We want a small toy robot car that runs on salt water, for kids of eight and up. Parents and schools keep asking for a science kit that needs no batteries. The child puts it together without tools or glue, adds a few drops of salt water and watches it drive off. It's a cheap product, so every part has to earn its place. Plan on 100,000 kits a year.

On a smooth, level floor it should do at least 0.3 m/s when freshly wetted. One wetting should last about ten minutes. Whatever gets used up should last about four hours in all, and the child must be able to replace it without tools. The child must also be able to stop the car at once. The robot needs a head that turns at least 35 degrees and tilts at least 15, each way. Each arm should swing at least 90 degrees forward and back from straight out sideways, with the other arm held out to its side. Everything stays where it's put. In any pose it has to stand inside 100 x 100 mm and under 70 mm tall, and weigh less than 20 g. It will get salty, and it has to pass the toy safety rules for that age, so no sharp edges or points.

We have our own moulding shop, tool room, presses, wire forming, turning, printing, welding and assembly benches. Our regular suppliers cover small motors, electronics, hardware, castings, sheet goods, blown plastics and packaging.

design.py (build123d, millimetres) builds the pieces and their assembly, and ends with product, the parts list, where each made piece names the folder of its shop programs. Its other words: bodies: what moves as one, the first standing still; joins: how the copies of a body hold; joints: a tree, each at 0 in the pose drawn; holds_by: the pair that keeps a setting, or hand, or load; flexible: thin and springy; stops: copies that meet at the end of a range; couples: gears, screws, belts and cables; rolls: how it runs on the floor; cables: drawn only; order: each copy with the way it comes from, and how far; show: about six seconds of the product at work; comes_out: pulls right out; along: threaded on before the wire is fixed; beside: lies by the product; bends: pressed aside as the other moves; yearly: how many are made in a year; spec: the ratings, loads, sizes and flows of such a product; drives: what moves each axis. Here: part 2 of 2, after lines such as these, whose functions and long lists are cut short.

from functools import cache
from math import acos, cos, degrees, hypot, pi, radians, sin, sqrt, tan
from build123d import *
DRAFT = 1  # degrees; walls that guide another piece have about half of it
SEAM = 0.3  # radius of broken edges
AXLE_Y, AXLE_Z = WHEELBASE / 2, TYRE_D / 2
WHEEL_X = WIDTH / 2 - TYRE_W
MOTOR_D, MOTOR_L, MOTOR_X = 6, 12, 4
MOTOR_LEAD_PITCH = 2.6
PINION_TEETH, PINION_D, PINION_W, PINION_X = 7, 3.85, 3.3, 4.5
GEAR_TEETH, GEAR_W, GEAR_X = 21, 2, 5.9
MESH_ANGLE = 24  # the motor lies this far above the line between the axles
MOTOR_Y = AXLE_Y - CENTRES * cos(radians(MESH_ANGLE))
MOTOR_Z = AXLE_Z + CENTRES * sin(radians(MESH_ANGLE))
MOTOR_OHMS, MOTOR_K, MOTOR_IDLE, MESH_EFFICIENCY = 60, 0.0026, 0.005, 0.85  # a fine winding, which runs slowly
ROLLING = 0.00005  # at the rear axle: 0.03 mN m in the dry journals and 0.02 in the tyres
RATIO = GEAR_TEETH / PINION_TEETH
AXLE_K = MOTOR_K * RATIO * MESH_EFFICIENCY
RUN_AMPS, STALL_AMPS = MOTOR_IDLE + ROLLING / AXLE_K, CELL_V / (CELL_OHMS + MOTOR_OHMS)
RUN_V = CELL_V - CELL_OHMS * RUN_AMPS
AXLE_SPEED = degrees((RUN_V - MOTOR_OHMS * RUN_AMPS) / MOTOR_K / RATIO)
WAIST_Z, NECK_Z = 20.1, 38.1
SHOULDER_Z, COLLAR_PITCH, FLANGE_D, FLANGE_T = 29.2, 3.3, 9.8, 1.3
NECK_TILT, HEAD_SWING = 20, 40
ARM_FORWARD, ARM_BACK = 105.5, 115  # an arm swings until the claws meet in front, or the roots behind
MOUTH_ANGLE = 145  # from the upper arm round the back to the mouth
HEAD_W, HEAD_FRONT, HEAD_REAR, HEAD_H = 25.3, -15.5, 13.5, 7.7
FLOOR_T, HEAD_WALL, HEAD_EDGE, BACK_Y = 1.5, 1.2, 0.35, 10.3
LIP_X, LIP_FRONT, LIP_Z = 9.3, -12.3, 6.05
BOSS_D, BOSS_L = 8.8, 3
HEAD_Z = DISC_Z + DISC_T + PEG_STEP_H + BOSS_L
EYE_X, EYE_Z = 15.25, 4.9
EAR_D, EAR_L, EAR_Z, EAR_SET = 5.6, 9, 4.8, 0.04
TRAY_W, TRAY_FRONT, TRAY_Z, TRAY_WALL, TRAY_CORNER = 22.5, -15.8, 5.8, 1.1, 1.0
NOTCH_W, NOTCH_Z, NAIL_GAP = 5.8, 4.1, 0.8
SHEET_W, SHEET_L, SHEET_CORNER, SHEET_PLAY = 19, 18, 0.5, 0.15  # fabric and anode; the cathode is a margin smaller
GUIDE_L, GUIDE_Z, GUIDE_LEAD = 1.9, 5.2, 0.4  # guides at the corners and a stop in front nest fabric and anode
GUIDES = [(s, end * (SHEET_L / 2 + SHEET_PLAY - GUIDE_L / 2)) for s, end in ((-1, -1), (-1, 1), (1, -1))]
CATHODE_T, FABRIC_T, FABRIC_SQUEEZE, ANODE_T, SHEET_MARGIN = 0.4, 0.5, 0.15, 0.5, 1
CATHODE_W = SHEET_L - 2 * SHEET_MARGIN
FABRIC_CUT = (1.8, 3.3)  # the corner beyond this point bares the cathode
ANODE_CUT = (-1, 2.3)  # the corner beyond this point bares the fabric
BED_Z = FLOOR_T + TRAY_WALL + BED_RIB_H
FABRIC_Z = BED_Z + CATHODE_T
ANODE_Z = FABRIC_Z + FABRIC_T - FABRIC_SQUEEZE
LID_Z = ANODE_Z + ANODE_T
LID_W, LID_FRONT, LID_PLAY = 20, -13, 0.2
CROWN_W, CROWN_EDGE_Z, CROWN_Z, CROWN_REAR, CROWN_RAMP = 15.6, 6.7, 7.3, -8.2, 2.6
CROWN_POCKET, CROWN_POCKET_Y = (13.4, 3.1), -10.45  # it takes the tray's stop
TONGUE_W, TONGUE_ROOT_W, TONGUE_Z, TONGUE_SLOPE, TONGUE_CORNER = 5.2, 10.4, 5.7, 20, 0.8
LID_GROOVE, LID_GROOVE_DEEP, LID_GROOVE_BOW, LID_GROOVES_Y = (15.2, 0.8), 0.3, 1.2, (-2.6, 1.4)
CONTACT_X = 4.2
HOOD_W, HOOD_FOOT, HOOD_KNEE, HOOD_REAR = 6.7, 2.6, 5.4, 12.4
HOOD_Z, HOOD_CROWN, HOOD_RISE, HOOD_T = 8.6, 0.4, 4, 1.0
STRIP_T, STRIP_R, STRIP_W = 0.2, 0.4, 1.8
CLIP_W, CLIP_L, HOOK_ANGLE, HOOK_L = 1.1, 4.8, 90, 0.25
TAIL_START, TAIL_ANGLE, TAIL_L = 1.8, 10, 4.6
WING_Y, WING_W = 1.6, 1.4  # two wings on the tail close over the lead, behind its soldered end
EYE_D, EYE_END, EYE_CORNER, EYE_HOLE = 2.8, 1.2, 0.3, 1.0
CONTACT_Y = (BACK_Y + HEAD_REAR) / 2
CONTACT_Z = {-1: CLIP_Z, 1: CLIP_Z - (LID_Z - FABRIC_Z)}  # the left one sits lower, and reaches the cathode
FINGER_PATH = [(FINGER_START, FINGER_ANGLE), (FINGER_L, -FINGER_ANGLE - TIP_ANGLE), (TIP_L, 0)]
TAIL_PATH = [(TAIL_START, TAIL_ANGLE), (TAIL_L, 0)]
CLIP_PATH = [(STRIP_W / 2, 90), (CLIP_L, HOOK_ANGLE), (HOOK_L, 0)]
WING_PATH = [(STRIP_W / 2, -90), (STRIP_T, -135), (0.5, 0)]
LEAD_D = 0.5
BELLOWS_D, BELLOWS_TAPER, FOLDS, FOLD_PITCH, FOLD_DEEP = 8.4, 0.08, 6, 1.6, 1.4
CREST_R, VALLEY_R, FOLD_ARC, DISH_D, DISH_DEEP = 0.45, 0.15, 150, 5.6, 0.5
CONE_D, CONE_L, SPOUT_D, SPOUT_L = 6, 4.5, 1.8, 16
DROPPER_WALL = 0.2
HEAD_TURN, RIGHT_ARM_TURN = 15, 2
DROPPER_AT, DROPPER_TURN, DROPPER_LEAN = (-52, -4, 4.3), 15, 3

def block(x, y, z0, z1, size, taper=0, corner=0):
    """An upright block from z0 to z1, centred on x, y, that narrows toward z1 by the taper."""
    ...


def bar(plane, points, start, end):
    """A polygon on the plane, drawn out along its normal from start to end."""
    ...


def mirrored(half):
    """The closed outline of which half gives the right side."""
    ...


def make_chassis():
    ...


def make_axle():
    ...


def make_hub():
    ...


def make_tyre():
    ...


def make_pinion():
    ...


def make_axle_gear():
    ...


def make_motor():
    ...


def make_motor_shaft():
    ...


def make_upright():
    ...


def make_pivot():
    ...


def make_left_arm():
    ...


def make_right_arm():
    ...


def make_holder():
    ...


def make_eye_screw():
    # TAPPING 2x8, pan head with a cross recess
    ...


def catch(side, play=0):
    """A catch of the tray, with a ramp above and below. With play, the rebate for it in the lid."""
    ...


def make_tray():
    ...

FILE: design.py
def hood_plan(side):
    """All that lies within a hood's outline."""
    with BuildPart() as part:
        with BuildSketch(Plane.XY.offset(LID_Z)) as plan:
            with Locations((side * CONTACT_X, HOOD_FOOT - 1)):
                Rectangle(HOOD_W + 0.1, HOOD_REAR - HOOD_FOOT + 1, align=(Align.CENTER, Align.MIN))
            fillet(plan.vertices().group_by(Axis.Y)[-1], HOOD_W / 4)
        extrude(amount=HOOD_Z + 2 - LID_Z, taper=DRAFT)
    return part.part


def hood_room():
    """What lies under the hoods' risers and roofs."""
    run = (HOOD_KNEE - HOOD_FOOT) / (HOOD_Z - TRAY_Z)
    y = lambda z: HOOD_FOOT + (z - TRAY_Z) * run + HOOD_T * sqrt(1 + run**2)
    knee, rear = HOOD_Z - HOOD_T, HOOD_REAR + 1
    roof = knee + (rear - y(knee)) * tan(radians(HOOD_RISE))
    return bar(Plane.YZ, [(y(LID_Z), LID_Z), (rear, LID_Z), (rear, roof), (y(knee), knee)], -LID_W, LID_W)


def hood(side):
    """A crowned tongue that rises from the lid and roofs a contact."""
    x, half = side * CONTACT_X, HOOD_W / 2 + 0.1
    with BuildPart() as part:
        with BuildSketch(Plane((x, HOOD_KNEE, HOOD_Z), x_dir=(1, 0, 0), z_dir=(0, -cos(radians(HOOD_RISE)), -sin(radians(HOOD_RISE))))):
            with BuildLine():
                Polyline(*mirrored([(half, 0), (half, -HOOD_Z)]))
                ThreePointArc((half, 0), (0, HOOD_CROWN), (-half, 0))
            make_face()
        extrude(amount=HOOD_REAR, both=True)
        split(bisect_by=Plane((0, HOOD_FOOT, TRAY_Z), z_dir=(0, HOOD_Z - TRAY_Z, HOOD_FOOT - HOOD_KNEE)), keep=Keep.TOP)
        add(hood_plan(side), mode=Mode.INTERSECT)
        fillet([e for e in part.edges() if e.center().Z > HOOD_Z - 0.1 or e.center().Z > TRAY_Z and e.center().Y < HOOD_KNEE], SEAM)
        add(hood_room(), mode=Mode.SUBTRACT)
    return part.part


def nail_room():
    """The slot under the tongue, where a fingernail lifts the lid."""
    section = [(TRAY_FRONT - 1, LID_Z), (LID_FRONT, LID_Z), (LID_FRONT - NAIL_GAP / 2, NOTCH_Z + NAIL_GAP), (TRAY_FRONT - 1, NOTCH_Z + NAIL_GAP)]
    return bar(Plane.YZ, section, -CROWN_W / 2, CROWN_W / 2)


def crown():
    """The raised front of the lid, which runs out in a tongue over the tray's notch."""
    tip = TRAY_FRONT + 0.1
    with BuildPart() as part:
        with BuildSketch(Plane.XZ.offset(-CROWN_REAR - CROWN_RAMP)) as section:
            with BuildLine():
                Polyline(*mirrored([(CROWN_W / 2, CROWN_EDGE_Z), (LIP_X - SEAM, TRAY_Z - 0.1), (LIP_X - SEAM, LID_Z)]))
                ThreePointArc((CROWN_W / 2, CROWN_EDGE_Z), (0, CROWN_Z), (-CROWN_W / 2, CROWN_EDGE_Z))
            make_face()
            fillet([v for v in section.vertices() if abs(v.Y - CROWN_EDGE_Z) < 0.01], 2)
        extrude(amount=CROWN_REAR + CROWN_RAMP - tip)
        with BuildSketch(Plane.YZ) as profile:
            peak = tip + (CROWN_Z + 0.2 - TONGUE_Z) / tan(radians(TONGUE_SLOPE))
            top = [(CROWN_REAR + CROWN_RAMP, TRAY_Z - 0.2), (CROWN_REAR, CROWN_Z + 0.2), (peak, CROWN_Z + 0.2)]
            Polygon((tip, 0), (CROWN_REAR + CROWN_RAMP, 0), *top, (tip, TONGUE_Z), align=None)
            fillet(profile.vertices().group_by(Axis.Y)[-1], CROWN_RAMP)
            fillet(profile.vertices().group_by(Axis.X)[0].sort_by(Axis.Y)[-1], SEAM + 0.1)
        extrude(amount=LID_W, both=True, mode=Mode.INTERSECT)
        with BuildSketch() as plan:
            half = [(TONGUE_W / 2, tip - 0.1), (TONGUE_W / 2, TRAY_FRONT + TRAY_WALL + 0.4), (TONGUE_ROOT_W / 2, LID_FRONT), (CROWN_W, LID_FRONT), (CROWN_W, 0)]
            Polygon(*mirrored(half), align=None)
            fillet([v for v in plan.vertices() if abs(v.X) < CROWN_W / 2], TONGUE_CORNER)
        extrude(amount=HOOD_Z, mode=Mode.INTERSECT)
        add(nail_room(), mode=Mode.SUBTRACT)
    return part.part


def crown_pocket():
    return block(0, CROWN_POCKET_Y, LID_Z, TRAY_Z - SEAM, CROWN_POCKET, 5 * DRAFT, 0.8)


@cache
def make_lid():
    rear, notch = BACK_Y - TRAY_WALL - LID_PLAY, CONTACT_X + HOOD_W / 2 + 0.1
    with BuildPart() as part:
        add(block(0, (LID_FRONT + rear) / 2, LID_Z, TRAY_Z, (LID_W, rear - LID_FRONT), corner=SEAM))
        add(block(0, HOOD_FOOT + SEAM + SHEET_L / 2, LID_Z, HOOD_Z, (2 * notch, SHEET_L)), mode=Mode.SUBTRACT)
        # Notches round the tray's guides place the lid, and leave it free to tip up about its rear edge
        for s, y in GUIDES:
            add(block(s * (SHEET_W / 2 + 1), y, LID_Z, TRAY_Z, (2, GUIDE_L + 2 * LID_PLAY)), mode=Mode.SUBTRACT)
        for s in (-1, 1):
            add(hood(s))
            add(catch(s, LID_PLAY), mode=Mode.SUBTRACT)
        add(crown())
        add(crown_pocket(), mode=Mode.SUBTRACT)
        # Two bowed grooves give the thumb a grip
        for y in LID_GROOVES_Y:
            with BuildLine(mode=Mode.PRIVATE) as bow:
                ThreePointArc((-LID_GROOVE[0] / 2, y), (0, y - LID_GROOVE_BOW), (LID_GROOVE[0] / 2, y))
            with BuildSketch(Plane.XY.offset(TRAY_Z)):
                SlotArc(bow.edge(), LID_GROOVE[1])
            extrude(amount=LID_GROOVE_DEEP, dir=(0, 0, -1), mode=Mode.SUBTRACT)
    return part.part


def sheet_outline(cut):
    """The corners of a cell sheet whose left rear corner is cut away."""
    x, y = SHEET_W / 2, SHEET_L / 2
    return [(-x, -y), (x, -y), (x, cut[1]), cut, (cut[0], y), (-x, y)]


def sheet(outline, thick):
    with BuildPart() as part:
        with BuildSketch() as plan:
            Polygon(*outline, align=None)
            fillet(plan.vertices(), SHEET_CORNER)
        extrude(amount=thick)
    return part.part


@cache
def make_cathode():
    with BuildPart() as part:
        Box(CATHODE_W, CATHODE_W, CATHODE_T, align=(Align.CENTER, Align.CENTER, Align.MIN))
    return part.part


@cache
def make_separator():
    return sheet(sheet_outline(FABRIC_CUT), FABRIC_T)


@cache
def make_anode():
    return sheet(sheet_outline(ANODE_CUT), ANODE_T)


def strip(plane, side, moves, width):
    """Bent strip from the middle of the saddle toward that side: each move is a straight length, then a bend downward in degrees."""
    at, way = Vector(0, STRIP_T / 2), Vector(side, 0)
    with BuildPart() as part:
        with BuildSketch(plane):
            with BuildLine() as path:
                for length, angle in moves:
                    at = Line(at, at + way * length) @ 1
                    if angle:
                        bend = JernArc(at, way, STRIP_R + STRIP_T / 2, -side * angle)
                        at, way = bend @ 1, bend % 1
            trace(path.line, STRIP_T)
        extrude(amount=width / 2, both=True)
    return part.part


def tail_plane(along):
    """The top face of a contact's tail, so far behind its bend."""
    return Plane(Pos(0, TAIL_START, -STRIP_R) * Rot(-TAIL_ANGLE, 0, 0) * Pos(0, along, STRIP_R + STRIP_T))


@cache
def make_contact():
    with BuildPart() as part:
        add(strip(Plane.YZ, -1, FINGER_PATH, STRIP_W))
        add(strip(Plane.YZ, 1, TAIL_PATH, STRIP_W))
        for s in (-1, 1):
            add(strip(Plane.XZ, s, CLIP_PATH, CLIP_W))
            add(tail_plane(WING_Y).offset(-STRIP_T).location * strip(Plane.XZ, s, WING_PATH, WING_W))
        with BuildSketch(tail_plane(TAIL_L)) as eye:
            Rectangle(EYE_D, EYE_D)
            fillet(eye.vertices().group_by(Axis.Y)[0], EYE_CORNER)
            fillet(eye.vertices().group_by(Axis.Y)[-1], EYE_END)
        extrude(amount=-STRIP_T)
        with Locations(tail_plane(TAIL_L)):
            Hole(EYE_HOLE / 2, STRIP_T)
    return part.part


def dropper_body(wall):
    """The dropper's outside, from the dished end of the bellows to the spout; with a wall, the room inside."""
    neck, spout = FOLDS * FOLD_PITCH + CONE_L, SPOUT_D / 2 - 1.5 * wall
    with BuildPart() as part:
        with BuildSketch(Plane.XZ):
            with BuildLine():
                turns = []
                for k in range(FOLDS):
                    r, z = BELLOWS_D / 2 - k * BELLOWS_TAPER, (k + 0.5) * FOLD_PITCH
                    turns.append(CenterArc((r - CREST_R, z), CREST_R - wall, -FOLD_ARC / 2, FOLD_ARC))
                    if k < FOLDS - 1:
                        turns.append(CenterArc((r - FOLD_DEEP + VALLEY_R, z + FOLD_PITCH / 2), VALLEY_R + wall, 180 + FOLD_ARC / 2, -FOLD_ARC))
                ends = [sorted(turn.vertices(), key=lambda v: v.Y) for turn in turns]
                for below, above in zip(ends, ends[1:]):
                    Line(below[1], above[0])
                cone = [(CONE_D / 2 - 1.2 * wall, FOLDS * FOLD_PITCH - wall * 0.7), (spout, neck), (spout, neck + SPOUT_L), (0, neck + SPOUT_L)]
                dish = [(0, DISH_DEEP + wall), (DISH_D / 3, DISH_DEEP + wall), (DISH_D / 2, wall)]
                Polyline(ends[-1][1], *cone, *dish, ends[0][0])
            make_face()
        revolve(axis=Axis.Z)
    return part.part


@cache
def make_dropper():
    # The thin bellows gives four drops for about 4 N
    with BuildPart() as part:
        add(dropper_body(0))
        add(dropper_body(DROPPER_WALL), mode=Mode.SUBTRACT)
    return part.part


# ---------------------------------------------------------------- assembly

ACROSS = Rot(0, 90, 0)
MESH = ACROSS * Rot(0, 0, 90 - MESH_ANGLE)
HEAD = Location((0, 0, NECK_Z + HEAD_Z), (0, 0, HEAD_TURN))
WHEELS = [Location((s * WHEEL_X, y, AXLE_Z), (0, s * 90, 0)) for y in (-AXLE_Y, AXLE_Y) for s in (-1, 1)]

if __name__ == "__main__":
    assembly = Compound(children=[
        Location((0, 0, 0)) * make_chassis(),  # Chassis-1
        *[Location((0, y, AXLE_Z)) * ACROSS * make_axle() for y in (-AXLE_Y, AXLE_Y)],  # Axle
        *[place * make_hub() for place in WHEELS],  # Hub
        *[place * make_tyre() for place in WHEELS],  # Tyre
        Location((GEAR_X + GEAR_W, AXLE_Y, AXLE_Z)) * MESH * Rot(180, 0, 0) * make_axle_gear(),  # Axle gear-1
        Location((MOTOR_X, MOTOR_Y, MOTOR_Z)) * ACROSS * make_motor(),  # Motor-1
        Location((MOTOR_X, MOTOR_Y, MOTOR_Z)) * ACROSS * make_motor_shaft(),  # Motor shaft-1
        Location((PINION_X, MOTOR_Y, MOTOR_Z)) * MESH * make_pinion(),  # Pinion-1
        Location((0, 0, 0)) * make_upright(),  # Upright-1
        Location((0, 0, SHOULDER_Z)) * make_left_arm(),  # Left arm-1
        Location((0, 0, SHOULDER_Z), (0, 0, RIGHT_ARM_TURN)) * make_right_arm(),  # Right arm-1
        Location((0, 0, NECK_Z)) * make_pivot(),  # Pivot-1
        HEAD * make_holder(),  # Holder-1
        *[HEAD * Location((s * EYE_X, HEAD_FRONT + EAR_SET, EYE_Z), (90, 0, 0)) * make_eye_screw() for s in (-1, 1)],  # Eye screw
        *[HEAD * Location((s * CONTACT_X, CONTACT_Y, CONTACT_Z[s])) * make_contact() for s in (-1, 1)],  # Contact
        HEAD * make_tray(),  # Tray-1
        HEAD * Location((0, 0, BED_Z)) * make_cathode(),  # Cathode-1
        HEAD * Location((0, 0, FABRIC_Z)) * make_separator(),  # Separator-1
        HEAD * Location((0, 0, ANODE_Z)) * make_anode(),  # Anode-1
        HEAD * make_lid(),  # Lid-1
        Location(DROPPER_AT, (0, 0, DROPPER_TURN)) * Rot(0, 90 + DROPPER_LEAN, 0) * make_dropper(),  # Dropper-1
    ])

GREY = "#9aa7b8 plastic"
MOTOR = f"coreless DC motor 0612, 1.5 V, {MOTOR_OHMS} ohm, knurled 0.8 mm shaft, with two 65 mm leads"
X, Z, DOWN = [1, 0, 0], [0, 0, 1], [0, 0, -1]
OUT = [sin(radians(HEAD_TURN)), -cos(radians(HEAD_TURN)), 0]  # the way the cartridge leaves the head


def on_head(x, y, z):
    return list((HEAD * Location((x, y, z))).position)


def lead(side, finish, loop, pin):
    """A motor lead: soldered to that side's contact and held by its wings, it hangs with slack for the head's whole range and enters the motor's end cap."""
    on_tail = lambda along: Vector(on_head(*(Vector(side * CONTACT_X, CONTACT_Y, CONTACT_Z[side]) + tail_plane(along).offset(LEAD_D / 2).origin)))
    start, end = on_tail(0), on_tail(TAIL_L + EYE_D / 2)
    tail = [["head", list(p), list((end - start).normalized())] for p in (start, end)]
    cap = [MOTOR_X - MOTOR_L, MOTOR_Y + pin * MOTOR_LEAD_PITCH / 2, MOTOR_Z]
    return {"d": LEAD_D, "finish": finish, "through": [*tail, *[["chassis", *p] for p in loop], ["chassis", cap, X]]}


product = {
    "name": "Salt water robot car",
    "yearly": 100000,
    "pieces": {
        "Chassis": {"folder": "chassis", "material": "ABS", "finish": GREY},
        "Upright": {"folder": "upright", "material": "ABS", "finish": GREY},
        "Pivot": {"folder": "pivot", "material": "ABS", "finish": GREY},
        "Left arm": {"folder": "left_arm", "material": "ABS", "finish": GREY},
        "Right arm": {"folder": "right_arm", "material": "ABS", "finish": GREY},
        "Holder": {"folder": "holder", "material": "ABS", "finish": GREY},
        "Tray": {"folder": "tray", "material": "ABS", "finish": GREY},
        "Lid": {"folder": "lid", "material": "ABS", "finish": GREY},
        "Hub": {"folder": "hub", "material": "acetal (POM)", "finish": "white plastic"},
        "Tyre": {"folder": "tyre", "material": "TPE", "finish": "black rubber"},
        "Axle": {"folder": "axle", "material": "cold-heading steel C10C", "finish": "nickel"},
        "Pinion": {"folder": "pinion", "material": "acetal (POM)", "finish": "white plastic"},
        "Axle gear": {"folder": "axle_gear", "material": "acetal (POM)", "finish": "#9a35b0 plastic"},
        "Contact": {"folder": "contact", "material": "phosphor bronze", "finish": "nickel", "flexible": True},
        "Separator": {"folder": "separator", "material": "fabric", "finish": "white fabric"},
        "Dropper": {"bought": "disposable bellows pipette, LDPE, 0.3 ml", "finish": "clear", "material": "LDPE", "grams": 0.1},
        "Motor": {"bought": MOTOR, "finish": "nickel", "material": "steel", "grams": 1.3},
        "Motor shaft": {"bought": MOTOR, "finish": "steel", "material": "steel", "grams": 0.05},
        "Cathode": {"bought": "air cathode sheet 16 x 16 x 0.4, carbon and PTFE on nickel mesh", "finish": "black", "material": "carbon", "grams": 0.2},
        # No stock size: a magnesium mill blanks and deburrs the anode to its notched outline
        "Anode": {"bought": "magnesium anode plate 19 x 18 x 0.5", "finish": "aluminium", "material": "magnesium", "grams": 0.2},
        "Eye screw": {"bought": "TAPPING 2x8", "finish": "chrome"},
    },
    "bodies": {
        "chassis": ["Chassis-1", "Upright-1", "Motor-1"],
        "front wheels": ["Axle-1", "Hub-1", "Hub-2", "Tyre-1", "Tyre-2"],
        "rear wheels": ["Axle-2", "Hub-3", "Hub-4", "Tyre-3", "Tyre-4", "Axle gear-1"],
        "rotor": ["Motor shaft-1", "Pinion-1"],
        "left arm": ["Left arm-1"],
        "right arm": ["Right arm-1"],
        "neck": ["Pivot-1"],
        "head": ["Holder-1", "Eye screw-1", "Eye screw-2", "Contact-1", "Contact-2"],
        "cartridge": ["Tray-1", "Cathode-1", "Separator-1", "Anode-1", "Lid-1"],
    },

    "joins": [
        ["Upright-1", "Chassis-1", "snap"],
        ["Motor-1", "Chassis-1", "snap"],
        ["Pinion-1", "Motor shaft-1", "press"],
        ["Axle gear-1", "Axle-2", "press"],
        *[[f"Hub-{k}", f"Axle-{(k + 1) // 2}", "press"] for k in (1, 2, 3, 4)],
        *[[f"Tyre-{k}", f"Hub-{k}", "press"] for k in (1, 2, 3, 4)],  # stretched over the rim
        *[[f"Contact-{k}", "Holder-1", "snap"] for k in (1, 2)],
        ["Lid-1", "Tray-1", "snap"],
        *[[f"Axle-{k}", "Chassis-1", "snap"] for k in (1, 2)],
        *[[arm_copy, "Upright-1", "snap"] for arm_copy in ("Left arm-1", "Right arm-1")],
        ["Pivot-1", "Upright-1", "snap"],
        ["Holder-1", "Pivot-1", "snap"],
    ],
    "joints": [
        {"name": "front axle", "type": "hinge", "on": "chassis", "moves": "front wheels", "at": [0, -AXLE_Y, AXLE_Z], "axis": X},
        {"name": "rear axle", "type": "hinge", "on": "chassis", "moves": "rear wheels", "at": [0, AXLE_Y, AXLE_Z], "axis": X},
        {"name": "motor", "type": "hinge", "on": "chassis", "moves": "rotor", "at": [MOTOR_X, MOTOR_Y, MOTOR_Z], "axis": X},
        {"name": "left shoulder", "type": "hinge", "on": "chassis", "moves": "left arm", "at": [0, 0, SHOULDER_Z + COLLAR_PITCH / 2], "axis": Z,
         "range": [-ARM_FORWARD, ARM_BACK], "holds_by": ["Left arm-1", "Upright-1"]},
        {"name": "right shoulder", "type": "hinge", "on": "chassis", "moves": "right arm", "at": [0, 0, SHOULDER_Z - COLLAR_PITCH / 2], "axis": Z,
         "range": [-ARM_BACK, ARM_FORWARD], "holds_by": ["Right arm-1", "Upright-1"]},
        {"name": "neck tilt", "type": "hinge", "on": "chassis", "moves": "neck", "at": [0, 0, NECK_Z], "axis": X,
         "range": [-NECK_TILT, NECK_TILT], "holds_by": ["Pivot-1", "Upright-1"]},
        {"name": "head turn", "type": "hinge", "on": "neck", "moves": "head", "at": [0, 0, NECK_Z + HEAD_Z - BOSS_L / 2], "axis": Z,
         "range": [-HEAD_SWING - HEAD_TURN, HEAD_SWING - HEAD_TURN], "holds_by": ["Holder-1", "Pivot-1"]},
        {"name": "cartridge", "type": "slide", "on": "head", "moves": "cartridge", "at": on_head(0, 0, FLOOR_T), "axis": OUT,
         "range": [0, BACK_Y - HEAD_FRONT + 2], "comes_out": True, "holds_by": ["Contact-1", "Anode-1"]},  # both contacts rub
    ],
    "stops": [
        # An arm's only stop is the other arm, which gives way if it is pushed harder than its collar rubs
        *[{"joint": "left shoulder", "at": end, "between": ["Left arm-1", "Right arm-1"]} for end in (-ARM_FORWARD, ARM_BACK)],
        *[{"joint": "right shoulder", "at": end, "between": ["Right arm-1", "Left arm-1"]} for end in (-ARM_BACK, ARM_FORWARD)],
        *[{"joint": "neck tilt", "at": s * NECK_TILT, "between": ["Pivot-1", "Upright-1"]} for s in (-1, 1)],
        *[{"joint": "head turn", "at": s * HEAD_SWING - HEAD_TURN, "between": ["Holder-1", "Pivot-1"]} for s in (-1, 1)],
        {"joint": "cartridge", "at": 0, "between": ["Tray-1", "Holder-1"]},
    ],
    "couples": [{"follows": "motor", "drive": "rear axle", "ratio": -RATIO, "between": ["Pinion-1", "Axle gear-1"]}],
    "bends": [["Contact-1", "Anode-1"], ["Contact-2", "Cathode-1"]],
    "rolls": {"along": [0, -1, 0], "wheels": [["front axle", "Tyre-1"], ["rear axle", "Tyre-3"]], "driven_by": "rear axle"},
    # On a smooth level floor it settles at 530 rpm (0.36 m/s) and 0.05 mN m, and it starts with 0.09; it slows as the cell dries
    "drives": [{"joint": "rear axle", "by": ["Motor-1", "Motor shaft-1"], "rated": ROLLING, "peak": round(AXLE_K * (STALL_AMPS - MOTOR_IDLE), 6),
                "speed": round(AXLE_SPEED, -1), "brake": False}],
    # The one rail: the magnesium-air cell, 1.6 V open: 1.2 V at 12.5 mA running, 18.5 mA at stall, 0.1 A if shorted.
    # Plus: cathode, left contact, red lead, motor. Minus: motor, black lead, right contact, anode.
    # There is no driver, sensor, fuse or stop button: pulling the cartridge out opens both poles.
    "cables": [
        lead(1, "red plastic", [([-3.6, 29.2, 38.5], [-0.2, 0.7, -1]), ([-6.9, 35, 26], [-0.1, 0, -1]), ([-7.3, 29.7, 13.2], [-0.4, -1, -0.6]),
                                ([-12.6, 21.5, 10.8], [-0.1, -1, -0.5])], 1),
        lead(-1, "black plastic", [([-20, 22.8, 42.2], [-1, 0.7, -1]), ([-28.7, 26.6, 30.8], [0, 0, -1]), ([-22.4, 23.6, 23.2], [1, -0.6, -1]),
                                   ([-12.5, 17, 14], [0, -0.2, -1])], -1),
    ],
    "order": [
        {"put": ["Chassis-1"]},
        {"group": "front wheel set", "steps": [
            {"put": ["Axle-1"]},
            {"put": ["Hub-1"], "from": [-1, 0, 0], "travel": 8},
            {"put": ["Hub-2"], "from": X, "travel": 8},
            {"put": ["Tyre-1"], "from": [-1, 0, 0], "travel": 8},
            {"put": ["Tyre-2"], "from": X, "travel": 8}]},
        {"put": ["@front wheel set"], "from": DOWN, "travel": 15},
        {"group": "rear wheel set", "steps": [
            {"put": ["Axle-2"]},
            {"put": ["Axle gear-1"], "from": X, "travel": 15},
            {"put": ["Hub-3"], "from": [-1, 0, 0], "travel": 8},
            {"put": ["Hub-4"], "from": X, "travel": 8},
            {"put": ["Tyre-3"], "from": [-1, 0, 0], "travel": 8},
            {"put": ["Tyre-4"], "from": X, "travel": 8}]},
        {"put": ["@rear wheel set"], "from": DOWN, "travel": 15},
        {"group": "motor set", "steps": [
            {"put": ["Motor-1", "Motor shaft-1"]},
            {"put": ["Pinion-1"], "from": X, "travel": 6}]},
        {"put": ["@motor set"], "from": Z, "travel": 12},  # the pinion rolls into mesh as the can snaps down
        {"put": ["Upright-1"], "from": Z, "travel": 15},
        {"put": ["Left arm-1"], "from": [-cos(radians(MOUTH_ANGLE)), -sin(radians(MOUTH_ANGLE)), 0], "travel": 12},
        {"put": ["Right arm-1"], "from": [cos(radians(MOUTH_ANGLE - RIGHT_ARM_TURN)), -sin(radians(MOUTH_ANGLE - RIGHT_ARM_TURN)), 0], "travel": 12},
        {"put": ["Pivot-1"], "from": X, "travel": 12},
        {"group": "head", "steps": [
            {"put": ["Holder-1"]},
            {"put": ["Eye screw-1", "Eye screw-2"], "from": OUT, "travel": 12}]},
        {"put": ["@head"], "from": Z, "travel": 10},
        {"put": ["Contact-1", "Contact-2"], "from": Z, "travel": 12},  # they come soldered to the motor's leads, red for the left
        {"group": "cartridge", "steps": [
            {"put": ["Tray-1"]},
            {"put": ["Cathode-1"], "from": Z, "travel": 8},
            {"put": ["Separator-1"], "from": Z, "travel": 8},
            {"put": ["Anode-1"], "from": Z, "travel": 8},
            {"put": ["Lid-1"], "from": Z, "travel": 8}]},
        {"put": ["@cartridge"], "from": OUT, "travel": 32},
        {"put": ["Dropper-1"], "from": Z, "travel": 15},
    ],
    "beside": ["Dropper-1"],
    "show": [
        {"move": {"cartridge": 16}, "seconds": 0.7},
        {"move": {"cartridge": 0}, "seconds": 0.7},
        {"move": {"left shoulder": -35, "right shoulder": 33, "head turn": -50, "neck tilt": 12}, "seconds": 1},
        {"move": {"left shoulder": 25, "right shoulder": -25, "head turn": -HEAD_TURN, "neck tilt": -15}, "seconds": 1},
        {"move": {"rear axle": 720}, "seconds": 2.6, "steady": True},
    ],
    "spec": {"grams": 14.2, "volts": round(RUN_V, 1), "watts": round(RUN_V * RUN_AMPS, 3)},
}
